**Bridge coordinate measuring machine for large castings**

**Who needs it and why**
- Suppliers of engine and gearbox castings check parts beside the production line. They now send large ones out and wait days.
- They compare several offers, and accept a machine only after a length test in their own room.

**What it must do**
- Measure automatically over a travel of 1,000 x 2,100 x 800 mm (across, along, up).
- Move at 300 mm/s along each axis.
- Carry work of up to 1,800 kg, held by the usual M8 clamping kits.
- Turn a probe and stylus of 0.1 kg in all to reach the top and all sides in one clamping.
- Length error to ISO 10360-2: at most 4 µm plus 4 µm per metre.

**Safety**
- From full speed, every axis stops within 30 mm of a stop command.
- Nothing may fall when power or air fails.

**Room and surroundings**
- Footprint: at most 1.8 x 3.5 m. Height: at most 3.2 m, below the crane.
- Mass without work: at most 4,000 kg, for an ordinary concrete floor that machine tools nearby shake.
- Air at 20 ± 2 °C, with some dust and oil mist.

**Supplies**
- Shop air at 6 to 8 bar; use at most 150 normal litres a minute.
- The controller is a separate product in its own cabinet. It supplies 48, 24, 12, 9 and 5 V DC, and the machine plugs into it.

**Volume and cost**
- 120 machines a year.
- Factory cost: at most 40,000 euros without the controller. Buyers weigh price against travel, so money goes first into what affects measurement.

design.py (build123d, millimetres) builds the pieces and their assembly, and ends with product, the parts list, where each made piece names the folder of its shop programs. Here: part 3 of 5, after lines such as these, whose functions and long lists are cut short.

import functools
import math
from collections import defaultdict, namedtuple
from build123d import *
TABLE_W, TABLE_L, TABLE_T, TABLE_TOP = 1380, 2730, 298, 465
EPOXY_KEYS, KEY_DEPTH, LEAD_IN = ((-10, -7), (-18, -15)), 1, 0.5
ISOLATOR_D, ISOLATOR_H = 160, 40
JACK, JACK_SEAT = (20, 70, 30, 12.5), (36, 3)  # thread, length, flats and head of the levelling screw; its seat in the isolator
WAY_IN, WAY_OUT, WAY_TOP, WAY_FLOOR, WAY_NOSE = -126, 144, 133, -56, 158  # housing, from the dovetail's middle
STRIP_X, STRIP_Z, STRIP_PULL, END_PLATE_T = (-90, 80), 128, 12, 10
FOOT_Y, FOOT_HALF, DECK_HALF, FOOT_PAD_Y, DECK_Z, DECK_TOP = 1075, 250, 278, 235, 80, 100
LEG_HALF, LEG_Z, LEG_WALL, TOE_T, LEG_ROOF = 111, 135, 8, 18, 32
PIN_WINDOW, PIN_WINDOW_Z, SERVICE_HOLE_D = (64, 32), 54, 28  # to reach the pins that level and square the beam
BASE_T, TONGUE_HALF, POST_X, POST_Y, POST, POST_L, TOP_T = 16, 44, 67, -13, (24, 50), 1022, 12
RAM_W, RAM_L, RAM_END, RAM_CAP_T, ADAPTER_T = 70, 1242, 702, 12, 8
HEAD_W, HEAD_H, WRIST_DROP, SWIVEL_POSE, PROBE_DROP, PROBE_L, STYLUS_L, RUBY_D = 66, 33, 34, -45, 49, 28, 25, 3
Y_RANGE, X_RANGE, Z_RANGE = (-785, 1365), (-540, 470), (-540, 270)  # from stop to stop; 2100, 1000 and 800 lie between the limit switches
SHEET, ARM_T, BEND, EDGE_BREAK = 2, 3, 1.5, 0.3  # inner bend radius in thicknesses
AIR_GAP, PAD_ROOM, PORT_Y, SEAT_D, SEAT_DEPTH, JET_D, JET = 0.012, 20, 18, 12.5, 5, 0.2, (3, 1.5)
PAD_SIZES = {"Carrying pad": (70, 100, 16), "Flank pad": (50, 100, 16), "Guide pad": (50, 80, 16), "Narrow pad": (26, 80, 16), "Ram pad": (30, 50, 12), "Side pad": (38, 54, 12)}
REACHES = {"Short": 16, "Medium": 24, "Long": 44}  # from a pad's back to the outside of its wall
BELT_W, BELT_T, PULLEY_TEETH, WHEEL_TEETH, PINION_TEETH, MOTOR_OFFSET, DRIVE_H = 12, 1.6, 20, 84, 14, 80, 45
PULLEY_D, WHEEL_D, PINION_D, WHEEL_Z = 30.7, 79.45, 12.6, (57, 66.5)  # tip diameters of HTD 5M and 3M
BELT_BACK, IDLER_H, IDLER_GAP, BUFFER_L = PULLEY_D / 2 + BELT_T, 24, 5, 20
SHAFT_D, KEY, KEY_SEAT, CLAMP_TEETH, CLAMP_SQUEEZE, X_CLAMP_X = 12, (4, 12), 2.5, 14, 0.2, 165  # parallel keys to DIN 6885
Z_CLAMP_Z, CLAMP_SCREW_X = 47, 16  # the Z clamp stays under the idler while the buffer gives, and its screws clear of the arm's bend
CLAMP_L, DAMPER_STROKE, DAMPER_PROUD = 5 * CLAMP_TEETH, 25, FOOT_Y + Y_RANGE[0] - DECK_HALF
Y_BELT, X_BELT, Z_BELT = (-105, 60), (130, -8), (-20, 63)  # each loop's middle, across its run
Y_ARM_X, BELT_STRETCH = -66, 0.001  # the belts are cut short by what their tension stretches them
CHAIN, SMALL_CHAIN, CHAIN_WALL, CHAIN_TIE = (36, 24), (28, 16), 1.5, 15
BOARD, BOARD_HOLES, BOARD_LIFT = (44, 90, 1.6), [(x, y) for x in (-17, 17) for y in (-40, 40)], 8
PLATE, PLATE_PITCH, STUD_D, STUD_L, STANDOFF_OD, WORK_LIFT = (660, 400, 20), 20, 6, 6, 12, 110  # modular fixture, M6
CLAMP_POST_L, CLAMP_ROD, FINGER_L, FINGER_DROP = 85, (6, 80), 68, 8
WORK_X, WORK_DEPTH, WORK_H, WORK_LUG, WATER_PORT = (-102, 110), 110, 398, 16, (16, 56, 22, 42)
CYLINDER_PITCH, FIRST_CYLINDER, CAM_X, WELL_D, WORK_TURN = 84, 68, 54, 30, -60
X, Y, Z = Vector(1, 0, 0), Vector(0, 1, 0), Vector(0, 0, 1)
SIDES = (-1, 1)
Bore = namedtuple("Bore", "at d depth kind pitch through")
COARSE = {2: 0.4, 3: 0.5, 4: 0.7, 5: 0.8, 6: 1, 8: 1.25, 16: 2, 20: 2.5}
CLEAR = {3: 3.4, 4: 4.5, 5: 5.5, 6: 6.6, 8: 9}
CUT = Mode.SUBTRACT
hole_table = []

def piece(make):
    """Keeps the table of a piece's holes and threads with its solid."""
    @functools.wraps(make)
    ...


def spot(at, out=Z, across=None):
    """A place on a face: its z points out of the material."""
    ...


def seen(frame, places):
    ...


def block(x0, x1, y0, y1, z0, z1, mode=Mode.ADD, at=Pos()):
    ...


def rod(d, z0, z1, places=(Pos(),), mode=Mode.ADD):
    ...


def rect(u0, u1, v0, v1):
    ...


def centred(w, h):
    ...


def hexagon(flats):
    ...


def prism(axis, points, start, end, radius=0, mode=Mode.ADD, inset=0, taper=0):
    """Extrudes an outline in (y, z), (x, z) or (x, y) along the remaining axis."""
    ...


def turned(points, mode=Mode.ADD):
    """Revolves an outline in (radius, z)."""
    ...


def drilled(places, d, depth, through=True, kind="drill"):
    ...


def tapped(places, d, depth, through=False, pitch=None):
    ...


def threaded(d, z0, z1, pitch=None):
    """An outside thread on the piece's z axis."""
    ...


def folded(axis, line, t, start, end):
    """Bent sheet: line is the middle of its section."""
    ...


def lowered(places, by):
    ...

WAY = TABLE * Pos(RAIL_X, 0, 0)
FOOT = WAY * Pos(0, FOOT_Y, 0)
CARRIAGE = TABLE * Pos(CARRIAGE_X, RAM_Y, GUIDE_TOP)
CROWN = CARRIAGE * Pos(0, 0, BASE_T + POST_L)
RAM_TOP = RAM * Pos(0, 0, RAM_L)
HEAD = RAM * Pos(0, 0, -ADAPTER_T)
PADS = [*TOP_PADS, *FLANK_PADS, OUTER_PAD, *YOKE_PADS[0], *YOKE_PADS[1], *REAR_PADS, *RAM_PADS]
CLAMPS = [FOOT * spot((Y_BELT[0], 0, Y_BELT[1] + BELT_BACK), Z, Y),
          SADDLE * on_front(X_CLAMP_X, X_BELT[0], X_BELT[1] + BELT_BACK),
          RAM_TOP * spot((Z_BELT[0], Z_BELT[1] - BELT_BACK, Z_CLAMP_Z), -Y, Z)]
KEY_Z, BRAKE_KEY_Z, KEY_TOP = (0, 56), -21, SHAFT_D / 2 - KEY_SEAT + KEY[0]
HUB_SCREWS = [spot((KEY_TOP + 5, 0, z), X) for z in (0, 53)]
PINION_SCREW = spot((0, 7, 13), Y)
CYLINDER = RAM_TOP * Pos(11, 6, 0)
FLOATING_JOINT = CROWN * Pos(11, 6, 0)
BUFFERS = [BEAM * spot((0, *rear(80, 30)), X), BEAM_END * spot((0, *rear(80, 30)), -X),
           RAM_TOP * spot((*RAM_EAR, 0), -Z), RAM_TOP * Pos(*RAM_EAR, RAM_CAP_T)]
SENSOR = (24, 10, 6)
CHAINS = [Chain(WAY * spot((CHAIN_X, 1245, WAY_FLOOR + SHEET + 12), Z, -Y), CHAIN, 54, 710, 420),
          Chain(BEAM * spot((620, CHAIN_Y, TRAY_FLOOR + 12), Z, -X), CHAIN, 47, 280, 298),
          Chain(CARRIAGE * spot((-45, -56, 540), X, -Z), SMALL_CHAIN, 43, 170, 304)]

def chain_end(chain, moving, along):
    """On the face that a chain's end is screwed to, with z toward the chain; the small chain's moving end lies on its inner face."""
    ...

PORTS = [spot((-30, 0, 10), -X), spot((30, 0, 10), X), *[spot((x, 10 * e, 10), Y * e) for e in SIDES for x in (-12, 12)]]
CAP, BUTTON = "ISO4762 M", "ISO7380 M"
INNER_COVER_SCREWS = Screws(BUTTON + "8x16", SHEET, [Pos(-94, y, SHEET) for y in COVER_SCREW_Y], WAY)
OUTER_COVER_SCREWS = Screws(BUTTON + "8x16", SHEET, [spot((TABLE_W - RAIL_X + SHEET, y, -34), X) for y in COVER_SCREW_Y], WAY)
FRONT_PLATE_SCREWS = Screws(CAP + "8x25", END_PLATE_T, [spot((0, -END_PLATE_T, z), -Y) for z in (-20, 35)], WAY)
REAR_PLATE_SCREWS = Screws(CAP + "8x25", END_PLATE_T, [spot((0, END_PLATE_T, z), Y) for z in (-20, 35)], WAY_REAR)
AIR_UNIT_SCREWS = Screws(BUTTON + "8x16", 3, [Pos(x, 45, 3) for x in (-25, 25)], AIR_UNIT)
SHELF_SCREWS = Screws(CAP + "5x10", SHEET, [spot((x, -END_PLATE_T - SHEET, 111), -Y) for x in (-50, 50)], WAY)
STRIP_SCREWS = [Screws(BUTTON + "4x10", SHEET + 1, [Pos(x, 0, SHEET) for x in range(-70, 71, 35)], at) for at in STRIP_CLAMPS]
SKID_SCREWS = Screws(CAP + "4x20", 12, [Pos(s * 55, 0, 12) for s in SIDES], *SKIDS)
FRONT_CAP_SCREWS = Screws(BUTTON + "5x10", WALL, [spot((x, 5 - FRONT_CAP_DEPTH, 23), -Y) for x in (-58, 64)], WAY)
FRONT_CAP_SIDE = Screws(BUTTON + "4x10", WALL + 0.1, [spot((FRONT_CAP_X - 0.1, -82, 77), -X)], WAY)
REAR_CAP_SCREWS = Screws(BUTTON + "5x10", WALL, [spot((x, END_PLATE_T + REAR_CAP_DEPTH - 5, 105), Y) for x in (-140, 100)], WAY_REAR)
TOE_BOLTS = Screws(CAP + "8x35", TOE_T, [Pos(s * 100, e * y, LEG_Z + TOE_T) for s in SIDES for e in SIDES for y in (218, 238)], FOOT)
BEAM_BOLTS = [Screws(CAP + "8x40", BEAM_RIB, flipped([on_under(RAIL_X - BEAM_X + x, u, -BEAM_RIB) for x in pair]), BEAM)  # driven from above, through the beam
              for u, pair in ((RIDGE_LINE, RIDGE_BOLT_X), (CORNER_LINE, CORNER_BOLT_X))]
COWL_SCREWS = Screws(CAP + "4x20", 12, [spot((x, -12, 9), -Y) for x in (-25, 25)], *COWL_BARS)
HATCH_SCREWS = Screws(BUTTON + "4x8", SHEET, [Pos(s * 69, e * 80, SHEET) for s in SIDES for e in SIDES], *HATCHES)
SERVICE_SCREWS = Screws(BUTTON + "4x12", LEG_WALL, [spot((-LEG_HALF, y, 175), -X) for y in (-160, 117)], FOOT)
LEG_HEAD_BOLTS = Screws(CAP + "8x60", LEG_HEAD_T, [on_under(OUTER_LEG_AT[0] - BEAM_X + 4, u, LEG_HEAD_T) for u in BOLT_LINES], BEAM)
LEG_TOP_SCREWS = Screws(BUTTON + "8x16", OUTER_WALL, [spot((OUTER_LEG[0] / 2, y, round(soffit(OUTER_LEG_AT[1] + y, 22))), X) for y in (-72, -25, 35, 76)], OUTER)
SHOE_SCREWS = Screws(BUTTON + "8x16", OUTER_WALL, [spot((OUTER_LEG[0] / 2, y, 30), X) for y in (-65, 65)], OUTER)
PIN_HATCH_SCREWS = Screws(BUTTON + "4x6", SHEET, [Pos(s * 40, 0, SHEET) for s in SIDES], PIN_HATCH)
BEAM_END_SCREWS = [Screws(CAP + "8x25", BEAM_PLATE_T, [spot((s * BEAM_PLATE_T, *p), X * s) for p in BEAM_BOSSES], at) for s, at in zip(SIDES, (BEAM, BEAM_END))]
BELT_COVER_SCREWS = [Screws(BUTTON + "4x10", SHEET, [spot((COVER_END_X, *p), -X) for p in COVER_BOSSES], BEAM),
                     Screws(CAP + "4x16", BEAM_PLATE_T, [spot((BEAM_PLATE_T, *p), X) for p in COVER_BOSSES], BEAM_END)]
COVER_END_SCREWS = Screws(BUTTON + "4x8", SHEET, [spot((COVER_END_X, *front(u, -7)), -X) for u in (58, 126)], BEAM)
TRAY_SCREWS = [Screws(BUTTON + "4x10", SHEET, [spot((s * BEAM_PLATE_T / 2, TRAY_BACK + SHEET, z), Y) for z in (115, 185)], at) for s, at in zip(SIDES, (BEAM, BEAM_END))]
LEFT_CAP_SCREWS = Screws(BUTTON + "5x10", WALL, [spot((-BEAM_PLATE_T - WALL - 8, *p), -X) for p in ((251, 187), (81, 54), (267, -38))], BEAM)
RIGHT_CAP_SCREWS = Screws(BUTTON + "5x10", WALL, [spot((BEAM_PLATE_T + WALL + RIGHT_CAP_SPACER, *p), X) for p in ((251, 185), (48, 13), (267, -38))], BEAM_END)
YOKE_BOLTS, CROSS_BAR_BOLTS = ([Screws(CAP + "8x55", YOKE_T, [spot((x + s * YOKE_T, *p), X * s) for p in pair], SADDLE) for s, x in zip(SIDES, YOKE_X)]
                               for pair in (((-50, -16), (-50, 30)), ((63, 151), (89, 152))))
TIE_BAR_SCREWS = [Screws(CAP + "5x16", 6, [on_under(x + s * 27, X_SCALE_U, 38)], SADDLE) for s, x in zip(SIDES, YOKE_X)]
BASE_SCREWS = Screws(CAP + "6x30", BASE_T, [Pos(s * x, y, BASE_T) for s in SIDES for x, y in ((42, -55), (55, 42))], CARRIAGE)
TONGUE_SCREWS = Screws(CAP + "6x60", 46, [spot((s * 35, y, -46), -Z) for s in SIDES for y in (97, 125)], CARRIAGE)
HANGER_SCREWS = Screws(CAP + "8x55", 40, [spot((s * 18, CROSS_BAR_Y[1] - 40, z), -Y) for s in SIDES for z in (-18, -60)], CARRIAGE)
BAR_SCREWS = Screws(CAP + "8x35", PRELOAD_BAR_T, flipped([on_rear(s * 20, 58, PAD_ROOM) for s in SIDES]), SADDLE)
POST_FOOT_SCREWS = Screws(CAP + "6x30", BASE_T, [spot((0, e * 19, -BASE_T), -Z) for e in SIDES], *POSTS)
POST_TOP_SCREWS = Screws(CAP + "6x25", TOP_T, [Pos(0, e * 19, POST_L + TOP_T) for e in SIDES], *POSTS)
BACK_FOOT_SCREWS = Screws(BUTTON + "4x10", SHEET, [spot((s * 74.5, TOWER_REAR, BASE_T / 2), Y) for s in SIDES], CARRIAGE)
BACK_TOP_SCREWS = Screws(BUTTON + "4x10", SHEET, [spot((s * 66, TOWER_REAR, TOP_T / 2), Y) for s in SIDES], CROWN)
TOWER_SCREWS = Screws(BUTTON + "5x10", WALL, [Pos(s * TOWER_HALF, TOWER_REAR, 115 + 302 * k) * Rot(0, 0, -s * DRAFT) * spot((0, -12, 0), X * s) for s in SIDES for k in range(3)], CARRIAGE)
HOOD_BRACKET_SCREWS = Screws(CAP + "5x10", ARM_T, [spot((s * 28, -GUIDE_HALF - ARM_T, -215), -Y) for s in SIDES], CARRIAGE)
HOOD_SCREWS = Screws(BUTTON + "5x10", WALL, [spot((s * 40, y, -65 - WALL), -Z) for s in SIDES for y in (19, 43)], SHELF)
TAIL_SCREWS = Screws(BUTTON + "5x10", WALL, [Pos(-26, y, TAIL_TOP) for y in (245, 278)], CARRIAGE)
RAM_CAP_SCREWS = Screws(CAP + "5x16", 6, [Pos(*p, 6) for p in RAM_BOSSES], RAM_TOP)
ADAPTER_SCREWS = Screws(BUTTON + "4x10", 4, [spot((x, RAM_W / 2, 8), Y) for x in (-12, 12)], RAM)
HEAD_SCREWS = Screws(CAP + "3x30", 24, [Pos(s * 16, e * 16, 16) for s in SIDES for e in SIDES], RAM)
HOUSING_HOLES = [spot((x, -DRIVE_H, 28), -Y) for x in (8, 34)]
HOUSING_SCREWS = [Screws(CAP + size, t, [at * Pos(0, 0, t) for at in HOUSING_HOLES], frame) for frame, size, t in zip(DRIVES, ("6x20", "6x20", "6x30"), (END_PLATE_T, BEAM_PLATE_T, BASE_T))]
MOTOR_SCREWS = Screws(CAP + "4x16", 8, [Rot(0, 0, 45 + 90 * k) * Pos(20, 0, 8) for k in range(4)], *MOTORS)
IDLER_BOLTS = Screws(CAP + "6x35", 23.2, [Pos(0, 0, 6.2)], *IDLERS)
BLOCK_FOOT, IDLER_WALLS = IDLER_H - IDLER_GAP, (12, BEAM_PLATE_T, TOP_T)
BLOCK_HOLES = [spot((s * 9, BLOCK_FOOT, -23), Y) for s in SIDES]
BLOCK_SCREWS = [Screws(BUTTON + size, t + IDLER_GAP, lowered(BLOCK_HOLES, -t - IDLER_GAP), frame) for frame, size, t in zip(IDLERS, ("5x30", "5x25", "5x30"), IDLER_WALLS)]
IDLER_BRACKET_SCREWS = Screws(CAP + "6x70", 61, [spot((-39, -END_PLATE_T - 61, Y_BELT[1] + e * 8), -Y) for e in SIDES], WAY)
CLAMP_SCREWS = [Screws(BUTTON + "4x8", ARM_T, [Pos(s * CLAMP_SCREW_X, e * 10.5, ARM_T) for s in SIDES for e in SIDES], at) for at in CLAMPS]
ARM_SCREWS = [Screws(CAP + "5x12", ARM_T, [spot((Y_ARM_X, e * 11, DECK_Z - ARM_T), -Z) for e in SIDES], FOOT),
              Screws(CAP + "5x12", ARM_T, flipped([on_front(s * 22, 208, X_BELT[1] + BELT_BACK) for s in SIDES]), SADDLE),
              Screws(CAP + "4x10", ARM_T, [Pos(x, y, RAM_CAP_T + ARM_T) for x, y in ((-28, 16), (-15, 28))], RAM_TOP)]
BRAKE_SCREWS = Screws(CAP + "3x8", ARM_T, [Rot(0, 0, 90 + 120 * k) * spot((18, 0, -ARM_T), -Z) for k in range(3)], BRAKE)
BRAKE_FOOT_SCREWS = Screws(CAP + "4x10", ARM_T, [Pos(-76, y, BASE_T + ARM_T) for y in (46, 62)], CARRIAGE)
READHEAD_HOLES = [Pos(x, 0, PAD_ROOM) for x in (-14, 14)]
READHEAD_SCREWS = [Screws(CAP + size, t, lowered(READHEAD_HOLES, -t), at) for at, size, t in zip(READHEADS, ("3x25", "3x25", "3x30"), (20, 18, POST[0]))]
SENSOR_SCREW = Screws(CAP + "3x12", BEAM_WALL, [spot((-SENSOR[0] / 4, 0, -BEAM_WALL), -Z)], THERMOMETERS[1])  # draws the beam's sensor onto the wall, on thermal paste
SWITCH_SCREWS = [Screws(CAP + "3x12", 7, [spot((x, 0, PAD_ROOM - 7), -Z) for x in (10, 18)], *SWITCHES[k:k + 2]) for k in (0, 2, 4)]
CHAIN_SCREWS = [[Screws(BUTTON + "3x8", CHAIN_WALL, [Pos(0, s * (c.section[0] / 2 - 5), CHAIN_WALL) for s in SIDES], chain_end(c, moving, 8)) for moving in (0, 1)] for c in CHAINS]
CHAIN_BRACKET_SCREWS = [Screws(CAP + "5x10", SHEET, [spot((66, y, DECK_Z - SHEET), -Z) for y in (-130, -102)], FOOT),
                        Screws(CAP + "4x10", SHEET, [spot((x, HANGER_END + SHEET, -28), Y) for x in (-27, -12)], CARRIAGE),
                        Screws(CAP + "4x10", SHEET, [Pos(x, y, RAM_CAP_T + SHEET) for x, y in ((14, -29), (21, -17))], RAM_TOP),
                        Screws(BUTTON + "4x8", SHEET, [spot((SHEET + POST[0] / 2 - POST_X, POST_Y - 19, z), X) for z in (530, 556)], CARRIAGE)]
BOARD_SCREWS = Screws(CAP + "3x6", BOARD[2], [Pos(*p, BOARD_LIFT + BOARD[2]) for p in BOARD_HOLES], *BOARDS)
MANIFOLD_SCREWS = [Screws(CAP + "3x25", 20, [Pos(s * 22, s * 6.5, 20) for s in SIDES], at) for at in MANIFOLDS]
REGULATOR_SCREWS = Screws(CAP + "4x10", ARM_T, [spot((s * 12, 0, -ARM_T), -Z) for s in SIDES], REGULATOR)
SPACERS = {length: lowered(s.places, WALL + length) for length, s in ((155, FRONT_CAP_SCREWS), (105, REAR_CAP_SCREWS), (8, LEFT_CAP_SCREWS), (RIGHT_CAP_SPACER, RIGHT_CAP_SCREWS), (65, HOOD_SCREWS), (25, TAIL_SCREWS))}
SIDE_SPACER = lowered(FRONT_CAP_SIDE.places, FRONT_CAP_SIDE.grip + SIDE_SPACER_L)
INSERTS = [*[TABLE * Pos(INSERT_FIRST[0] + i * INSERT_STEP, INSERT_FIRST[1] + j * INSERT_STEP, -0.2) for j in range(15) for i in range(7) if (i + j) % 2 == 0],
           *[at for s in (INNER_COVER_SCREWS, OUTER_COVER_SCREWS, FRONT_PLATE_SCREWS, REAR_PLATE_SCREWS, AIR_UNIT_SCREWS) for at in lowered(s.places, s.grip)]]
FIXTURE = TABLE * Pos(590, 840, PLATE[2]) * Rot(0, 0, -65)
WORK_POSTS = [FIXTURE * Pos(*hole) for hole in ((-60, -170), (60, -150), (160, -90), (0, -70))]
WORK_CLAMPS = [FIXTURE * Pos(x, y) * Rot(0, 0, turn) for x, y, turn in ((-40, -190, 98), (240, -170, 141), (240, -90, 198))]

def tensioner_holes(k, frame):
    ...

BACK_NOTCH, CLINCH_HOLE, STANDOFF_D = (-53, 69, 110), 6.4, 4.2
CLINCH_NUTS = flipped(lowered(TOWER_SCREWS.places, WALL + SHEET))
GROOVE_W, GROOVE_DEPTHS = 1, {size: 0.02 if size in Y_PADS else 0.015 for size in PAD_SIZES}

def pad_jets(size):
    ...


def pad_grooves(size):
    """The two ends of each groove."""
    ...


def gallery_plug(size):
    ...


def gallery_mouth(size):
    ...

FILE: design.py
def air_pad(size):
    (w, length, t), plug = PAD_SIZES[size], gallery_plug(size)
    with BuildPart() as p:
        prism("z", centred(w, length), 0, t, 3)
        chamfer(p.edges().group_by(Axis.Z)[0], LEAD_IN)
        for (x0, y0), (x1, y1) in pad_grooves(size):
            block(x0 - GROOVE_W / 2, x1 + GROOVE_W / 2, y0 - GROOVE_W / 2, y1 + GROOVE_W / 2, 0, GROOVE_DEPTHS[size], CUT)
        drilled([Pos(0, 0, t)], SEAT_D + 0.2, SEAT_DEPTH, False, "counterbore")
        tapped([Pos(0, PORT_Y, t)], 5, (t + 1) / 2)
        drilled(pad_jets(size), JET[0] + 0.1, JET[1], False, "counterbore")
        drilled(pad_jets(size), 1.5, t / 2 - 2, False)
        drilled([gallery_mouth(size)], plug - COARSE[plug], length / 2 + length // 4 + 1, False)
        tapped([gallery_mouth(size)], plug, plug + 2)
    return p.part


@piece
def make_carrying_pad():
    return air_pad("Carrying pad")


@piece
def make_flank_pad():
    return air_pad("Flank pad")


@piece
def make_guide_pad():
    return air_pad("Guide pad")


@piece
def make_narrow_pad():
    return air_pad("Narrow pad")


@piece
def make_ram_pad():
    return air_pad("Ram pad")


@piece
def make_side_pad():
    return air_pad("Side pad")


BALL_R, PIN_HEXAGON, PIN_CENTRE = 4, (7, 5), 1.5
BALL_Z = 0.5 + BALL_R * math.sqrt(2)  # the ball's centre over the seat's underside
BALL_END = [(0, -BALL_R), [(BALL_R / math.sqrt(2), -BALL_R / math.sqrt(2))], (BALL_R, 0), (BALL_R, 1), (5, 2)]
SEAT = [(1, 0), (SEAT_D / 2, 0), (SEAT_D / 2, 3.6), (SEAT_D / 2 - 0.4, 4), (3.5, 4), (1, 1.5)]


@piece
def make_pad_seat():
    with BuildPart() as p:  # bonded into a fixed pad; slides on the springs of a sprung one
        turned(SEAT)
    return p.part


def ball_pin(kind):
    top, (flats, height) = REACHES[kind] + 5, PIN_HEXAGON
    with BuildPart() as p:
        turned([*BALL_END, (5, top), (0, top)])
        prism("z", hexagon(flats), top, top + height)
        turned([(0, top + height - PIN_CENTRE), (PIN_CENTRE, top + height), (0, top + height)], CUT)
        threaded(10, 2, top, 0.75)
    return p.part


@piece
def make_short_ball_pin():
    return ball_pin("Short")


@piece
def make_medium_ball_pin():
    return ball_pin("Medium")


@piece
def make_long_ball_pin():
    return ball_pin("Long")


@piece
def make_manifold():
    with BuildPart() as p:
        prism("z", centred(60, 20), 0, 20, 1)
        drilled(PORTS[:2], 4.2, 30.5, False)
        tapped(PORTS[:2], 5, 7)
        tapped(PORTS[2:4], 5, 20, True)
        MANIFOLD_SCREWS[0].clear()
    return p.part


# ---------------------------------------------------------------- belt drives
BEARING_Z = (11, 39)


@piece
def make_drive_housing():
    with BuildPart() as p:
        prism("z", rect(-20, 44, -DRIVE_H, 19), 9.5, 39, 2)
        prism("z", [(-20, -DRIVE_H, 2), (44, -DRIVE_H, 2), (44, -27, 7), (MOTOR_OFFSET + 27, -27, 20), (MOTOR_OFFSET + 27, 27, 20), (58, 27, 8), (50, 19, 8), (-20, 19, 2)], 39, 47)
        drilled([Pos(0, 0, 47)], 27.98, 47 - BEARING_Z[0], False, "bore")  # 28 N7 for two 6001 bearings with C3 play
        turned([(13, 47), (14 + LEAD_IN, 47), (13, 46 - LEAD_IN)], CUT)
        drilled([Pos(0, 0, BEARING_Z[0])], 24.5, 1.5)
        with BuildSketch(Plane.XY.offset(39)):  # the motor slides to tension its belt
            with Locations((MOTOR_OFFSET, 0)):
                SlotOverall(27.2, 25.2)
                with Locations(*[tuple(at.position)[:2] for at in MOTOR_SCREWS.local]):
                    SlotOverall(6.5, 4.5)
        extrude(amount=8, mode=CUT)
        tapped(HOUSING_HOLES, 6, 16)
    return p.part


BEARING_SPACER = (12.25, 13.9, 0, 20)


@piece
def make_bearing_spacer():
    with BuildPart() as p:
        turned(rect(*BEARING_SPACER))
    return p.part


def shaft(start, keys):
    with BuildPart() as p:
        rod(SHAFT_D + 0.008, start, WHEEL_Z[1])  # k5
        chamfer(p.edges().filter_by(GeomType.CIRCLE), LEAD_IN)
        with BuildSketch(Plane.YZ.offset(SHAFT_D / 2 - KEY_SEAT)):
            with Locations(*[(0, z) for z in keys]):
                SlotOverall(KEY[1], KEY[0], 90)
        extrude(amount=KEY[0], mode=CUT)
    return p.part


@piece
def make_drive_shaft():
    return shaft(-8.5, KEY_Z)


@piece
def make_brake_shaft():
    return shaft(-30, (BRAKE_KEY_Z, *KEY_Z))


GROOVE_5M, TIP_R_5M, GROOVE_3M = (3.3, 2.16), 0.55, (2, 1.25)  # width and depth of HTD grooves
HUB_BORE, KEYWAY = SHAFT_D + 0.03, (KEY[0] + 0.02, KEY_TOP + 0.3)  # slides on the shaft
SPIGOT, FLANGE = (12.5, 1.5), (12.465, 18, 0, 1.5)  # the flanges sit 0.07 tight on the spigots
RIM_HALF, SPIGOT_END, IDLER_BORE = BELT_W / 2 + 1, BELT_W / 2 + 1 + SPIGOT[1], 20.988
PULLEY = [(HUB_BORE / 2, BEARING_Z[0]), (8.4, BEARING_Z[0]), (8.4, SPIGOT_END), (SPIGOT[0], SPIGOT_END), (SPIGOT[0], -SPIGOT_END), (HUB_BORE / 2, -SPIGOT_END)]
WHEEL = [(HUB_BORE / 2, 47), (8.4, 47), (8.4, 49), (12.5, 49), (12.5, WHEEL_Z[0]), (WHEEL_D / 2, WHEEL_Z[0]), (WHEEL_D / 2, WHEEL_Z[1]), (HUB_BORE / 2, WHEEL_Z[1])]
IDLER = [(10.9, SPIGOT_END), (IDLER_BORE / 2, SPIGOT_END - 0.4), (IDLER_BORE / 2, -5), (9.5, -5), (9.5, -SPIGOT_END), (SPIGOT[0], -SPIGOT_END), (SPIGOT[0], SPIGOT_END)]
STUD = [(CLEAR[6] / 2, 5), (5.6, 5), (6.005, 4.6), (6.005, -5), (7.3, -5), (7.3, -9), (12, -9), (12, -17), (CLEAR[6] / 2, -17)]  # 12 m5


def toothed_rim():
    width, depth = GROOVE_5M
    with BuildSketch(mode=Mode.PRIVATE) as rim:
        Circle(PULLEY_D / 2)
        with PolarLocations(PULLEY_D / 2 - depth + width / 2, PULLEY_TEETH):
            Circle(width / 2, mode=CUT)
        fillet(rim.vertices(), TIP_R_5M)
        Circle(SPIGOT[0] - 1, mode=CUT)
    extrude(rim.sketch, RIM_HALF, both=True)


def keyway(z0, z1):
    block(0, KEYWAY[1], -KEYWAY[0] / 2, KEYWAY[0] / 2, z0, z1, CUT)


def teeth(d, count, groove, z0, z1):
    with BuildSketch(Plane.XY.offset(z0), mode=Mode.PRIVATE) as gaps:
        with PolarLocations(d / 2, count):
            SlotOverall(2 * groove[1], groove[0])
    extrude(gaps.sketch, z1 - z0, mode=CUT)


@piece
def make_drive_pulley():
    with BuildPart() as p:
        turned(PULLEY)
        toothed_rim()
        keyway(-SPIGOT_END, BEARING_Z[0])
        tapped(lowered(HUB_SCREWS[:1], -3), 4, 8, True)
    return p.part


@piece
def make_pulley_flange():
    with BuildPart() as p:
        turned(rect(*FLANGE))
    return p.part


@piece
def make_reduction_wheel():
    with BuildPart() as p:
        turned(WHEEL)
        teeth(WHEEL_D, WHEEL_TEETH, GROOVE_3M, *WHEEL_Z)
        keyway(WHEEL[0][1], WHEEL_Z[1])
        tapped(HUB_SCREWS[1:], 4, 5, True)
    return p.part


@piece
def make_idler():
    with BuildPart() as p:  # 21 M6 for two 6801 bearings with C3 play
        turned(IDLER)
        toothed_rim()
    return p.part


@piece
def make_idler_stud():
    with BuildPart() as p:
        turned(STUD)
    return p.part


def idler_block(length):
    with BuildPart() as p:
        prism("z", rect(-15, 15, BLOCK_FOOT - length, BLOCK_FOOT), -47, -17, 2)
        IDLER_BOLTS.tap()
        tapped(BLOCK_HOLES, 5, 19)
    return p.part


@piece
def make_idler_block():
    return idler_block(33)


@piece
def make_z_idler_block():
    return idler_block(CROWN.position.Z - IDLER_GAP - BUFFERS[3].position.Z - BUFFER_L - Z_RANGE[1])  # its end is the ram's upper stop


@piece
def make_idler_bracket():
    x, tip, wall, end = seen(WAY, SIDE_SPACER)[0].position.X, Y_BELT[0] + 16, -END_PLATE_T - 2 * IDLER_H, -END_PLATE_T - 80
    with BuildPart() as p:
        prism("z", [(x, -END_PLATE_T), (x + 24, -END_PLATE_T), (x + 24, end), (x, end), (x, wall - IDLER_WALLS[0], 5.5), (tip, wall - IDLER_WALLS[0]), (tip, wall), (x, wall, 5.5)], 42, 85, 1)
        IDLER_BRACKET_SCREWS.sink(-end - END_PLATE_T - IDLER_BRACKET_SCREWS.grip)
        IDLER_BRACKET_SCREWS.clear()
        tensioner_holes(0, WAY)
        tapped(seen(WAY, SIDE_SPACER), 4, 9)
    return p.part


CLAMP_CHANNEL = BELT_T - CLAMP_SQUEEZE


@piece
def make_belt_clamp():
    with BuildPart() as p:  # holds seven teeth of each end of its belt
        prism("z", centred(CLAMP_L, 29), -6, 0, 2)
        prism("z", centred(CLAMP_L, BELT_W + 0.4), -CLAMP_CHANNEL, 0, mode=CUT)
        with BuildSketch(Plane.XY.offset(-CLAMP_CHANNEL)):
            with GridLocations(5, 0, CLAMP_TEETH, 1):
                SlotOverall(BELT_W + 0.4, GROOVE_5M[0], rotation=90)
        extrude(amount=-GROOVE_5M[1], mode=CUT)
        CLAMP_SCREWS[0].tap(through=6)
    return p.part


Z_ARM_Y = Z_BELT[1] - BELT_BACK - ARM_T / 2
Z_ARM = ("x", [(9, RAM_CAP_T + ARM_T / 2), (Z_ARM_Y, RAM_CAP_T + ARM_T / 2), (Z_ARM_Y, Z_CLAMP_Z + CLAMP_L / 2)], ARM_T, Z_BELT[0] - 16, Z_BELT[0] + 16)
BRAKE_X = Z_BELT[0] - 42 - ARM_T / 2
BRAKE_BRACKET = ("y", [(-82, BASE_T + ARM_T / 2), (BRAKE_X, BASE_T + ARM_T / 2), (BRAKE_X, 87)], ARM_T, 39, 86)
X_CHAIN_BRACKET = ("x", [(328, -36), (328, -11), (378, -11)], SHEET, -64, -5)
Z_CHAIN_BRACKET = ("y", [(7, RAM_CAP_T + 1), (32, RAM_CAP_T + 1), (32, 57)], SHEET, -71, -10)
Z_BRACKET_RELIEF = 19


@piece
def make_y_belt_arm():
    with BuildPart() as p:
        prism("z", rect(-CLAMP_L / 2, CLAMP_L / 2, Y_BELT[0] - Y_ARM_X - 10, 15), 0, ARM_T, 3)
        CLAMP_SCREWS[0].clear()
        ARM_SCREWS[0].clear(CLAMPS[0], -0.1, ARM_T + 0.2)
    return p.part


@piece
def make_x_belt_arm():
    with BuildPart() as p:  # carries the clamp out beside the right yoke, where a driver reaches it
        prism("z", [(CLAMP_L / 2, -15), (CLAMP_L / 2, 15), (-40, 15), (30 - X_CLAMP_X, 60), (30 - X_CLAMP_X, 90), (-30 - X_CLAMP_X, 90), (-30 - X_CLAMP_X, 50), (-60, -15)], 0, ARM_T, 3)
        CLAMP_SCREWS[1].clear()
        ARM_SCREWS[1].clear(CLAMPS[1])
    return p.part


@piece
def make_z_belt_arm():
    with BuildPart() as p:
        folded(*Z_ARM)
        CLAMP_SCREWS[2].clear(RAM_TOP)
        ARM_SCREWS[2].clear()
    return p.part


@piece
def make_brake_bracket():
    with BuildPart() as p:
        folded(*BRAKE_BRACKET)
        BRAKE_SCREWS.clear(CARRIAGE)
        BRAKE_FOOT_SCREWS.clear()
    return p.part

@piece
def make_y_chain_bracket():
    with BuildPart() as p:
        prism("z", [(57, -140), (138, -140), (138, -94), (57, -94)], DECK_Z - SHEET, DECK_Z, 3)
        CHAIN_BRACKET_SCREWS[0].clear()
        CHAIN_SCREWS[0][1].clear(FOOT, CHAIN_WALL, SHEET)
    return p.part


@piece
def make_x_chain_bracket():
    with BuildPart() as p:
        folded(*X_CHAIN_BRACKET)
        CHAIN_BRACKET_SCREWS[1].clear()
        CHAIN_SCREWS[1][1].clear(CARRIAGE, CHAIN_WALL, SHEET)
    return p.part


@piece
def make_z_chain_bracket():
    with BuildPart() as p:
        folded(*Z_CHAIN_BRACKET)
        block(0, 40, Z_CHAIN_BRACKET[3], -RAM_W / 2, 0, Z_BRACKET_RELIEF, CUT)
        CHAIN_BRACKET_SCREWS[2].clear()
        CHAIN_SCREWS[2][1].clear(RAM_TOP, CHAIN_WALL, SHEET)
    return p.part


@piece
def make_z_chain_anchor():
    with BuildPart() as p:
        prism("z", rect(-24, 18, -15, 32), -SHEET, 0, 3)
        CHAIN_BRACKET_SCREWS[3].clear(chain_end(CHAINS[2], 0, 0))
        CHAIN_SCREWS[2][0].clear(chain_end(CHAINS[2], 0, 0), CHAIN_WALL, SHEET)
    return p.part


@piece
def make_junction_board():
    with BuildPart() as p:
        prism("z", centred(*BOARD[:2]), 0, BOARD[2])
        drilled([Pos(*at, BOARD[2]) for at in BOARD_HOLES], 3.2, BOARD[2])
    return p.part


# ---------------------------------------------------------------- bought parts
@piece
def make_screw(size):
    d, length = (int(v) for v in size.split("M")[1].split("x"))
    with BuildPart() as p:
        shank = [(0, -length), (0.4 * d, -length), (d / 2, 0.1 * d - length), (d / 2, 0)]
        if size.startswith(CAP):
            r, top, key = {3: 2.75, 4: 3.5, 5: 4.25, 6: 5, 8: 6.5}[d], d, {3: 2.5, 4: 3, 5: 4, 6: 5, 8: 6}[d]
            turned([*shank, (r, 0), (r, 0.9 * d), (r - 0.1 * d, d), (0, d)])
        elif size.startswith(BUTTON):
            r, top, key = {3: 2.85, 4: 3.8, 5: 4.75, 8: 7}[d], 0.55 * d, {3: 2, 4: 2.5, 5: 3, 8: 5}[d]
            turned([*shank, (r, 0), (r, 0.08 * d), [(0.76 * r, 0.36 * d)], (0.43 * r, top), (0, top)])
        else:
            top, key = 0, d / 2
            turned([*shank, (0, 0)])
        prism("z", hexagon(key), top - 0.4 * d, top, mode=CUT)
    return p.part


@piece
def make_nut(d, flats, height):
    with BuildPart() as p:
        prism("z", hexagon(flats), 0, height)
        rod(d, 0, height, mode=CUT)
    return p.part


@piece
def make_nylon_nut():
    with BuildPart() as p:
        prism("z", hexagon(5.5), 0, 2.4)
        turned([(0, 2.4), (2.6, 2.4), (2.6, 3.6), (2.2, 4), (0, 4)])
        rod(3, 0, 4, mode=CUT)
    return p.part


@piece
def make_ring(bore, outside, z0, z1):
    with BuildPart() as p:
        turned(rect(bore / 2, outside / 2, z0, z1))
    return p.part


@piece
def make_hexagon_bolt(d, length, flats, head):
    with BuildPart() as p:
        rod(d, -length, 0)
        prism("z", hexagon(flats), 0, head)
    return p.part


@piece
def make_isolator(d):
    r = d / 2
    with BuildPart() as p:
        turned([(0, 0), (r, 0), (r, 8), (r - 4, 8), [(r - 7, 20)], (r - 4, 34), (r, 34), (r, ISOLATOR_H), (0, ISOLATOR_H)])
        rod(JACK_SEAT[0], 0, JACK_SEAT[1], mode=CUT)
    return p.part


@piece
def make_spacer(d, length):
    stud = 5 if d == 3 else 7
    with BuildPart() as p:
        prism("z", hexagon({3: 5.5, 4: 7, 5: 8}[d]), 0, length)
        rod(d, -stud, 0)
        threaded(d, -stud, 0)
        tapped([Pos(0, 0, length)], d, min(10, length - 0.4), True)
    return p.part


@piece
def make_clinch_nut():
    with BuildPart() as p:
        turned([(0, -1.8), (CLINCH_HOLE / 2 + 0.01, -1.8), (CLINCH_HOLE / 2 + 0.01, 0), (4.4, 0), (4.4, 3.5), (0, 3.5)])
        tapped([Pos(0, 0, 3.5)], 5, 5.3, True)
    return p.part


@piece
def make_buffer():
    with BuildPart() as p:  # its stud is cut short, and only ever pressed
        turned([(0, -5.5), (3, -5.5), (3, 0), (10, 0), (9, BUFFER_L, 2), (0, BUFFER_L)])
        threaded(6, -5.5, 0)
    return p.part


@piece
def make_damper_body():
    with BuildPart() as p:  # its face is the end stop
        turned([(2.03, 0), (7, 0), (7, -92), (0, -92), (0, -18 - DAMPER_STROKE), (4.53, -18 - DAMPER_STROKE), (4.53, -12), (2.03, -12)])
        threaded(14, -92, 0, 1.5)
    return p.part


@piece
def make_damper_rod():
    with BuildPart() as p:
        turned([(0, -18), (4.5, -18), (4.5, -12), (2, -12), (2, DAMPER_STROKE), (0, DAMPER_STROKE)])
    return p.part


BRUSHES = {"Inner brush": (WAY_IN + 6, STRIP_X[0]), "Outer brush": (WAY_OUT - 18, STRIP_X[1])}


@piece
def make_brush(root, tip):
    top = WAY_TOP - SHEET
    with BuildPart() as p:  # closes the slot between a cover's lip and the strip; its bristles are drawn as one band, parted along the foot
        block(root, tip, 0, TABLE_L, top - 1.5, top)
        block(-LEG_HALF, LEG_HALF, FOOT_Y - DECK_HALF, FOOT_Y + DECK_HALF, 0, top, CUT)
    return p.part


@piece
def make_key():
    with BuildPart() as p:
        with BuildSketch(Plane.YZ.offset(KEY_TOP)):
            SlotOverall(KEY[1] - 0.1, KEY[0], 90)
        extrude(amount=-KEY[0])
    return p.part


@piece
def make_disc_springs(stack):
    r, t, h = SEAT_D / 2, stack.t, stack.fitted
    with BuildPart() as p:
        turned([(3.1, h / 2 - t), (r, 0), (r, t), (3.3, h / 2), (r, h - t), (r, h), (3.1, h / 2 + t)])
    return p.part


@piece
def make_jet():
    d, height = JET
    with BuildPart() as p:  # its face lies just under the grooves' floor
        turned([(JET_D / 2, -0.03), (d / 2, -0.03), (d / 2, -height), (0.5, -height), (0.5, -0.5), (JET_D / 2, -0.3)])
    return p.part


BARB_REACH, BARB_L = 11, 13
BALANCE_BARB_D = 5  # for the 6 x 4 hose from regulator to cylinder


@piece
def make_banjo(reach, sides):
    with BuildPart() as p:
        turned([(1, -4), (2.5, -4), (2.5, 0), (3.5, 0), (3.5, reach + 1), (4.5, reach + 1), (4.5, reach + 9), (0, reach + 9), (0, reach + 7), (1, reach + 7)])
        barbs = [spot((0, 0, reach + 5), X * s) for s in sides]
        rod(3.4, 3, BARB_REACH, barbs)
        rod(1.8, 0, BARB_REACH, barbs, CUT)
        threaded(5, -4, 0)
    return p.part


@piece
def make_barb(hose):
    with BuildPart() as p:
        prism("z", hexagon(8), 0, 4)
        rod(5, -4, 0)
        threaded(5, -4, 0)
        if hose:
            rod(0.8 * hose + 0.2, 4, BARB_L)
            rod(hose / 2, -4, BARB_L, mode=CUT)
    return p.part


MOTOR_SIZES = {"Y": (63, 110), "XZ": (57, 100)}


def motor_outlet(d, length):
    return Rot(0, 0, -45) * Pos(d / 2 + 6, 0, 22 - length)


@piece
def make_motor(d, length):
    with BuildPart() as p:
        turned([(0, -length), (d / 2 - 2, -length), (d / 2, 2 - length), (d / 2, 24 - length), (d / 2 - 1, 25 - length), (d / 2, 26 - length), (d / 2, 0), (12.5, 0), (12.5, 2),
                (3.03, 2), (3.03, -20), (0, -20)])
        block(-8, 5, -6, 6, -18, 0, at=motor_outlet(d, length))
        MOTOR_SCREWS.tap()
    return p.part


@piece
def make_motor_shaft():
    with BuildPart() as p:
        rod(6, -20, 29)
        block(-3, 3, 2.5, 4, 9, 29, CUT)
    return p.part


@piece
def make_pinion():
    with BuildPart() as p:
        turned([(3, 10), (7, 10), (7, 16.5), (8.5, 16.5), (8.5, 17.5), (PINION_D / 2, 17.5), (PINION_D / 2, 28), (8.5, 28), (8.5, 29), (3, 29)])
        teeth(PINION_D, PINION_TEETH, GROOVE_3M, 17.5, 28)
        tapped([PINION_SCREW], 3, 4.5, True)
    return p.part


@piece
def make_short_belt():
    lean = (WHEEL_D - PINION_D) / 2 / MOTOR_OFFSET
    rise = math.sqrt(1 - lean ** 2)
    with BuildPart() as p:  # teeth left off
        for t, mode in ((1.2, Mode.ADD), (0, CUT)):
            a, b = WHEEL_D / 2 + t, PINION_D / 2 + t
            prism("z", [(a * lean, a * rise), [(-a, 0)], (a * lean, -a * rise), (MOTOR_OFFSET + b * lean, -b * rise), [(MOTOR_OFFSET + b, 0)], (MOTOR_OFFSET + b * lean, b * rise)],
                  WHEEL_Z[0] + 0.25, WHEEL_Z[1] - 0.25, mode=mode)
    return p.part


@piece
def make_long_belt(span):
    with BuildPart() as p:  # a cut length, whose ends butt in the clamp; teeth and butt left off
        with BuildSketch():
            with Locations((0, span / 2)):
                SlotCenterToCenter(span, 2 * BELT_BACK, 90)
                SlotCenterToCenter(span, PULLEY_D, 90, mode=CUT)
        extrude(amount=BELT_W / 2, both=True)
    return p.part


@piece
def make_brake():
    with BuildPart() as p:
        turned([(0, 0), (25, 0), (25, 18), (23, 18), (23, 24), (25, 24), (25, 28), (10.1, 28), (10.1, 11), (0, 11)])
        block(-6, 6, -35, -20, 14, 26)
        BRAKE_SCREWS.tap()
    return p.part


@piece
def make_brake_hub():
    with BuildPart() as p:
        turned(rect(HUB_BORE / 2, 10, 12, 30))
        keyway(12, 30)
    return p.part


SPARE_STROKE, GLAND_L, PISTON_L = 10, 30, 12  # the spare stroke at each end is the buffers'
STROKE, CYLINDER_PORT = Z_RANGE[1] - Z_RANGE[0] + 2 * SPARE_STROKE, Rot(0, 0, 37) * Pos(-27, 0, -10)


@piece
def make_cylinder_barrel():
    floor = -GLAND_L - STROKE - PISTON_L
    with BuildPart() as p:
        turned([(4.03, 20), (11, 20), (11, 0), (13.5, 0), (13.5, -28), (10.7, -28), (10.7, floor + 2), (13.5, floor + 2), (13.5, floor - 20), (1.5, floor - 20),
                (1.5, floor), (10, floor), (10, -GLAND_L), (4.03, -GLAND_L)])
        block(-3, 16, -4, 4, -16, -8, at=CYLINDER_PORT)
        rod(BALANCE_BARB_D, -8, 0, [CYLINDER_PORT])
        threaded(22, 0, 20, 1.5)
    return p.part


ROD_L = FLOATING_JOINT.position.Z - CYLINDER.position.Z - Z_RANGE[0] + GLAND_L + SPARE_STROKE + PISTON_L


@piece
def make_cylinder_rod():
    with BuildPart() as p:
        rod(8, -ROD_L, -20)
        rod(19.95, -ROD_L, PISTON_L - ROD_L)
        threaded(8, -36, -20)
    return p.part


@piece
def make_floating_joint():
    with BuildPart() as p:
        turned([(0, 10), (4, 10), (4, 0), (11, 0), (11, -14), (7, -18), (7, -32), (0, -32)])
        threaded(8, 0, 10)
        tapped([spot((0, 0, -32), -Z)], 8, 14, True)
    return p.part


@piece
def make_scale(start, end):
    with BuildPart() as p:
        prism("z", centred(end - start, 8), 0, 0.3)
    return p.part


@piece
def make_scale_clamp():
    with BuildPart() as p:
        prism("z", rect(-8, 18, -7, 7), 0, 4, 2)
        block(-8, 0.2, -4.2, 4.2, 0, 0.3, CUT)
    return p.part


@piece
def make_temperature_sensor():
    with BuildPart() as p:
        prism("z", centred(*SENSOR[:2]), 0, SENSOR[2], 1)
        SENSOR_SCREW.tap(through=SENSOR[2])
    return p.part


@piece
def make_readhead():
    with BuildPart() as p:
        prism("z", centred(44, 15), 1.1, PAD_ROOM, 2)
        tapped(READHEAD_HOLES, 3, 8)
    return p.part


@piece
def make_limit_switch():
    with BuildPart() as p:
        prism("z", rect(-5, 24, -4, 4), PAD_ROOM - 7, PAD_ROOM, 1)
        SWITCH_SCREWS[0].clear()
    return p.part


@piece
def make_chain(chain):
    (w, h), r, start = chain.section, chain.radius, chain.fixed - chain.moving

    def band(half):
        return [(0, -half), (chain.fixed, -half), [(chain.fixed + r + half, r)], (chain.fixed, 2 * r + half), (start, 2 * r + half),
                (start, 2 * r - half), (chain.fixed, 2 * r - half), [(chain.fixed + r - half, r)], (chain.fixed, half), (0, half)]
    with BuildPart() as p:
        prism("y", band(h / 2), -w / 2, w / 2)
        prism("y", band(h / 2 - CHAIN_WALL), CHAIN_WALL - w / 2, w / 2 - CHAIN_WALL, mode=CUT)
        with Locations(*[Pos(x, 0, 0) for x in range(chain.fixed - 15, 30, -30)], *[Pos(x, 0, 2 * r) for x in range(chain.fixed - 15, start + 30, -30)],
                       *[Pos(chain.fixed, 0, r) * Rot(0, turn, 0) * Pos(0, 0, r) for turn in range(18, 180, 36)]):
            Box(16, w - 2 * CHAIN_WALL, h + 6, mode=CUT)  # between the links' crossbars
        with Locations(*[chain.at.inverse() * chain_end(chain, moving, 8) * Pos(0, 0, h) for moving in (0, 1)]):
            Box(18, w - 2 * CHAIN_WALL, 6, mode=CUT)
        for screws in CHAIN_SCREWS[CHAINS.index(chain)]:
            screws.clear(chain.at)
    return p.part


@piece
def make_tie_mount():
    with BuildPart() as p:
        block(-6.5, 6.5, -6.5, 6.5, 0, 1)
        block(-4.5, 4.5, -2, 2, 1, 4)
        block(-2.5, 2.5, -2, 2, 1, 2.8, CUT)
    return p.part


@piece
def make_grommet():
    with BuildPart() as p:
        turned([(8, -SHEET - 2), (12, -SHEET - 2), (12, -SHEET), (10, -SHEET), (10, 0), (11, 0), (9.5, 2.5), (8, 2.5)])
    return p.part


@piece
def make_hole_plug():
    r = SERVICE_HOLE_D / 2
    with BuildPart() as p:
        turned([(0, 2), (r + 2, 2), (r + 2, 0), (r, 0), (r, -SHEET), (r + 1, -SHEET), (r - 0.5, -SHEET - 2.5), (r - 2, -SHEET - 2.5), (r - 2, 0), (0, 0)])
    return p.part


@piece
def make_socket():
    with BuildPart() as p:  # M12 connector to IEC 61076-2-101 (signal) or -111 (power), with an M16 x 1.5 panel thread
        turned([(0, -12), (8, -12), (8, 0), (10, 0), (10, 3), (6, 3), (6, 14), (4.2, 14), (4.2, 4), (0, 4)])
        threaded(16, -12, 0, 1.5)
    return p.part


@piece
def make_socket_nut():
    with BuildPart() as p:
        prism("z", hexagon(19), -3, 0)
        tapped([Pos()], 16, 3, True, 1.5)
    return p.part


@piece
def make_air_unit():
    with BuildPart() as p:  # valve, water separator, fine filter, regulator with gauge, pressure switch, check valve, receiver
        block(-75, 75, -15, 57, 0, 3)
        prism("y", rect(-100, 100, 3, 58), -20, 20, 6)
        rod(38, 20, 105, [spot((x, 0, 32), -Y) for x in (-48, 0)])
        rod(30, 20, 60, [spot((52, 0, 32), Y)])
        rod(22, 20, 38, [spot((-82, 0, 32), Y)])
        rod(38, 58, 72, [Pos(52, 0)])
        rod(12, 20, 45, [spot((85, 0, 32), -Y)])
        rod(12, 100, 125, [spot((0, 0, 32), -X)])
        rod(64, 100, 290, [spot((0, -12, 36), X)])
        rod(5, 20, 34, [spot((90, 0, 39), Y)])
        AIR_UNIT_SCREWS.clear()
    return p.part


@piece
def make_balance_regulator():
    with BuildPart() as p:
        prism("z", centred(36, 36), 0, 40, 4)
        turned([(0, 40), (15, 40), (10, 58), (12, 58), (12, 72), (0, 72)])
        rod(3.4, 18, 30, [spot((0, -8, 30), -X)])
        rod(BALANCE_BARB_D, 18, 30, [spot((0, 8, 14), -X)])
        REGULATOR_SCREWS.tap()
    return p.part


@piece
def make_head_body():
    with BuildPart() as p:
        prism("z", centred(HEAD_W, HEAD_W), 0.5 - HEAD_H, 0, 20)
        chamfer(p.edges().group_by(Axis.Z)[0], 1)
        rod(40.1, -HEAD_H, 10 - HEAD_H, mode=CUT)
        HEAD_SCREWS.tap(HEAD)
    return p.part


@piece
def make_head_swivel():
    half = HEAD_W / 2
    with BuildPart() as p:
        prism("x", [(-half, 0), (-half, -65, 26), (half, -65, 26), (half, 0)], -half, half)
        fillet([e for e in p.edges() if abs(e.center().X) > half - 1 and e.center().Z < -1], 7)
        rod(40, 0, 10)
        rod(24.1, half - 10, half, [spot((0, 0, -WRIST_DROP), -X)], CUT)
    return p.part


@piece
def make_head_wrist():
    half = HEAD_W / 2
    with BuildPart() as p:
        prism("x", [(-26, 0), (-13, -PROBE_DROP + 2, 6), (13, -PROBE_DROP + 2, 6), (26, 0), [(0, 28)]], -half - 12, -half - 0.5)
        fillet(p.edges().group_by(Axis.X)[0], 5)
        block(-half - 2, 0, -10, 10, 2 - PROBE_DROP, -37)
        rod(24, -PROBE_DROP, -37)
        rod(24, half - 10, half + 1, [spot((0, 0, 0), -X)])
        tapped([spot((0, 0, -PROBE_DROP), -Z)], 8, 8, True)  # M8 x 1.25 probe mount
    return p.part


@piece
def make_touch_probe():
    with BuildPart() as p:
        turned([(0, 5), (4, 5), (4, 0), (6.6, 0), (6.6, -15), (6.2, -15.5), (6.6, -16), (6.6, 2 - PROBE_L), (4, -PROBE_L), (0, -PROBE_L)])
        threaded(8, 0, 5)
        tapped([spot((0, 0, -PROBE_L), -Z)], 2, 4, True)  # M2 stylus mount
    return p.part


@piece
def make_stylus():
    with BuildPart() as p:
        turned([(0, 3), (1, 3), (1, 0), (1.5, 0), (1.5, -5), (0.75, -7), (0.75, -STYLUS_L), (0, -STYLUS_L)])
        with Locations((0, 0, -STYLUS_L)):
            Sphere(RUBY_D / 2)
        threaded(2, 0, 3)
    return p.part


@piece
def make_fixture_plate():
    length, width, t = PLATE
    with BuildPart() as p:  # every hole is tapped; only the threads in use are listed
        with BuildSketch():
            RectangleRounded(length, width, 3)
            with GridLocations(PLATE_PITCH, PLATE_PITCH, length // PLATE_PITCH, width // PLATE_PITCH):
                Circle(STUD_D / 2, mode=CUT)
        extrude(amount=-t)
    hole_table.extend(Bore(at, STUD_D, t, "tap", COARSE[STUD_D], True) for at in seen(FIXTURE, WORK_POSTS + WORK_CLAMPS))
    return p.part


def stud():
    rod(STUD_D, -STUD_L, 0)
    threaded(STUD_D, -STUD_L, 0)


@piece
def make_fixture_post(length):
    with BuildPart() as p:
        rod(STANDOFF_OD, 0, length)
        stud()
        tapped([Pos(0, 0, length)], STUD_D, STUD_L + 3)
    return p.part


@piece
def make_fixture_clamp():
    d, height = CLAMP_ROD
    with BuildPart() as p:
        turned([(0, 0), (STANDOFF_OD / 2, 0), (STANDOFF_OD / 2, 10), (d / 2, 14), (d / 2, height, 1), (0, height)])
        stud()
    return p.part


@piece
def make_clamp_finger():
    with BuildPart() as p:  # pushed down onto the work, it cocks on its rod and stays
        rod(14, -6, 6)
        block(0, FINGER_L, -2, 2, -2, 3)
        rod(6, -FINGER_DROP, 3, [Pos(FINGER_L, 0)])
        rod(CLAMP_ROD[0], -6, 6, mode=CUT)
    return p.part


WORK_FACE = [(WORK_X[0], 0), (WORK_X[1], 0), (WORK_X[1], 345), (120, 360), (120, WORK_H, 4), (-110, WORK_H, 12), (-110, 365), (WORK_X[0], 340)]
WORK_SECTION = [(-110, 0), (120, 0), (120, 54), (84, WORK_DEPTH), (-84, WORK_DEPTH), (-110, 70)]  # narrows to the deck
WORK_FLANGE = [(-46, WORK_H - 6), (112, WORK_H - 6), (112, 368), (141, 368), (141, 414), (-46, 414)]
BOW_TIE = [(-18, -11, 3), [(0, -4)], (18, -11, 3), (18, 11, 3), [(0, 4)], (-18, 11, 3)]


@piece
def make_cylinder_head():
    left, right = WORK_X
    wells = [FIRST_CYLINDER + CYLINDER_PITCH * k for k in range(4)]
    webs = [z + CYLINDER_PITCH / 2 for z in wells[:3]]
    bays = [(26, wells[0] - 16), *[(z - 26, z + 26) for z in webs], (wells[3] + 14, wells[3] + 32)]

    def on_face(points):
        return [spot((x, 0, z), -Y) for x, z in points]
    with BuildPart() as p:  # the work: a twin-cam head of four cylinders, stood on end with its cam side to the front
        prism("y", WORK_FACE, 0, WORK_DEPTH)
        prism("z", WORK_SECTION, 0, WORK_H, mode=Mode.INTERSECT)
        prism("y", WORK_FLANGE, 0, 10, 2)
        prism("z", [(-142, 0), (140, 0), (140, 10), (right - 2, 60), (-126, 60)], 0, WORK_LUG, 3)
        prism("y", [(left - 12, WORK_LUG), (left, WORK_LUG), (left, 56)], 0, 10)
        for z in webs:  # the manifold's bosses
            prism("x", rect(8, 86, z - 7, z + 7), 90, right + 3, 6)
        rod(16, 80, 128, [spot((0, 52, wells[3] + 38), X)])
        rod(7, -14, 0, [spot((right + 3, y, z), X) for y in (16, 78) for z in webs], CUT)
        prism("y", rect(-100, 112, 367, 390), 0, 50, 6, CUT)  # chain case
        for x0, x1 in ((left + 12, -25), (25, right - 10)):  # valve bays, and the cam bearings between them
            for z0, z1 in bays:
                prism("y", rect(x0, x1, z0, z1), 0, 30, 6, CUT)
        buckets = on_face([(s * (CAM_X + 4), z + e * 15) for s in SIDES for z in webs for e in SIDES])
        rod(32, -30, -14, buckets)
        rod(26, -44, -14, buckets, CUT)
        rod(7, -60, 0, buckets, CUT)
        rod(26, 12, 367, [Pos(s * CAM_X, 0) for s in SIDES], CUT)
        rod(6, -16, 0, on_face([(s * CAM_X + e * 21, z) for s in SIDES for e in SIDES for z in (*wells, 15, 360)]), CUT)
        rod(13, -10, 0, on_face([(right - 17, z) for z in wells]), CUT)  # oil drains
        rod(WELL_D, -70, 0, on_face([(0, z) for z in wells]), CUT)  # plug wells, and the cored spine between them
        rod(14, -WORK_DEPTH, 0, on_face([(0, z) for z in wells]), CUT)
        prism("y", rect(-18, 18, webs[0] - 19, webs[0] + 19), 0, 40, 6, CUT)
        for z in (wells[0] - 29, *[web + e * 13 for web in webs[1:] for e in SIDES]):
            prism("y", [[(c[0][0], z + c[0][1])] if isinstance(c, list) else (c[0], z + c[1], c[2]) for c in BOW_TIE], 0, 40, mode=CUT)
        rod(5, -12, 0, on_face([*[(0, z) for z in webs[1:]], *[(x, z) for x in (left + 6, right - 5) for z in (20, webs[1], 358)]]), CUT)  # the cover's screws
        rod(8, -10, 0, on_face([*[(x, WORK_H + 8) for x in (-32, -18, 18, 42, 91, 131)], (131, 382)]), CUT)
        for z in wells:  # ports
            for x0, x1 in ((right - 8, right), (left, left + 8)):
                prism("x", rect(12, 58, z - 20, z + 20), x0, x1, 19, CUT)
        rod(30, -30, 0, [spot((x, 38, z), X * s) for s, x in zip(SIDES, WORK_X) for z in wells], CUT)
        prism("x", rect(*WATER_PORT), right - 9, right, 5, CUT)
        rod(74, -8, 0, [spot((0, WORK_DEPTH, z), Y) for z in wells], CUT)  # combustion chambers
    return p.part


# ---------------------------------------------------------------- wiring and air
# Rails, all from the controller's cabinet: 48 V, 4 A (Y) and 2.2 A (X, Z) from its three amplifiers, which limit the peak to twice that, by the motor cables;
# each tachometer returns by its own screened twisted pair, from the same plug. 24 V, 0.42 A from its brake output opens the brake, and after 0.2 s
# 9 V (1.4 W) holds it open. 5 V, 0.15 A to each junction board, which feeds one readhead, two limit switches and a temperature sensor (the beam's on the
# Y board, the ram's on the Z board) and returns their signals by the scale cable. The granite's sensor has its own socket, and the work's plugs into
# the cabinet. The head's motors and the probe are fed by the head cable.
# The stop buttons (cabinet, joystick box), the limit switches and the air unit's pressure switch, which has its own socket, brake all drives at 1.8 m/s2:
# 25 from full speed. After 0.2 s, or when mains fails, the stop relay cuts 48 V and 24 V and shorts each motor through a resistor, and the brake falls in.
# The air unit's receiver floats the pads meanwhile. The controller slows the slides toward the ends of their travel.
# Mains and every rail's fuse stay in the cabinet; the screens end on the sockets' shells.
def place(frame, *xyz):
    return [round(v, 2) for v in (frame * Pos(*xyz)).position]


def heading(frame, way=Z):
    return [round(v, 5) for v in (frame * Pos(way)).position - frame.position]


def through(frame, *points):
    return [place(frame, *p) for p in points]


def end(copy, by, at):
    return {"on": copy, "by": by, "at": place(at), "out": heading(at)}


def nth(name, q, alike):
    return f"{name}-{[id(r) for r in PADS if alike(r)].index(id(q)) + 1}"
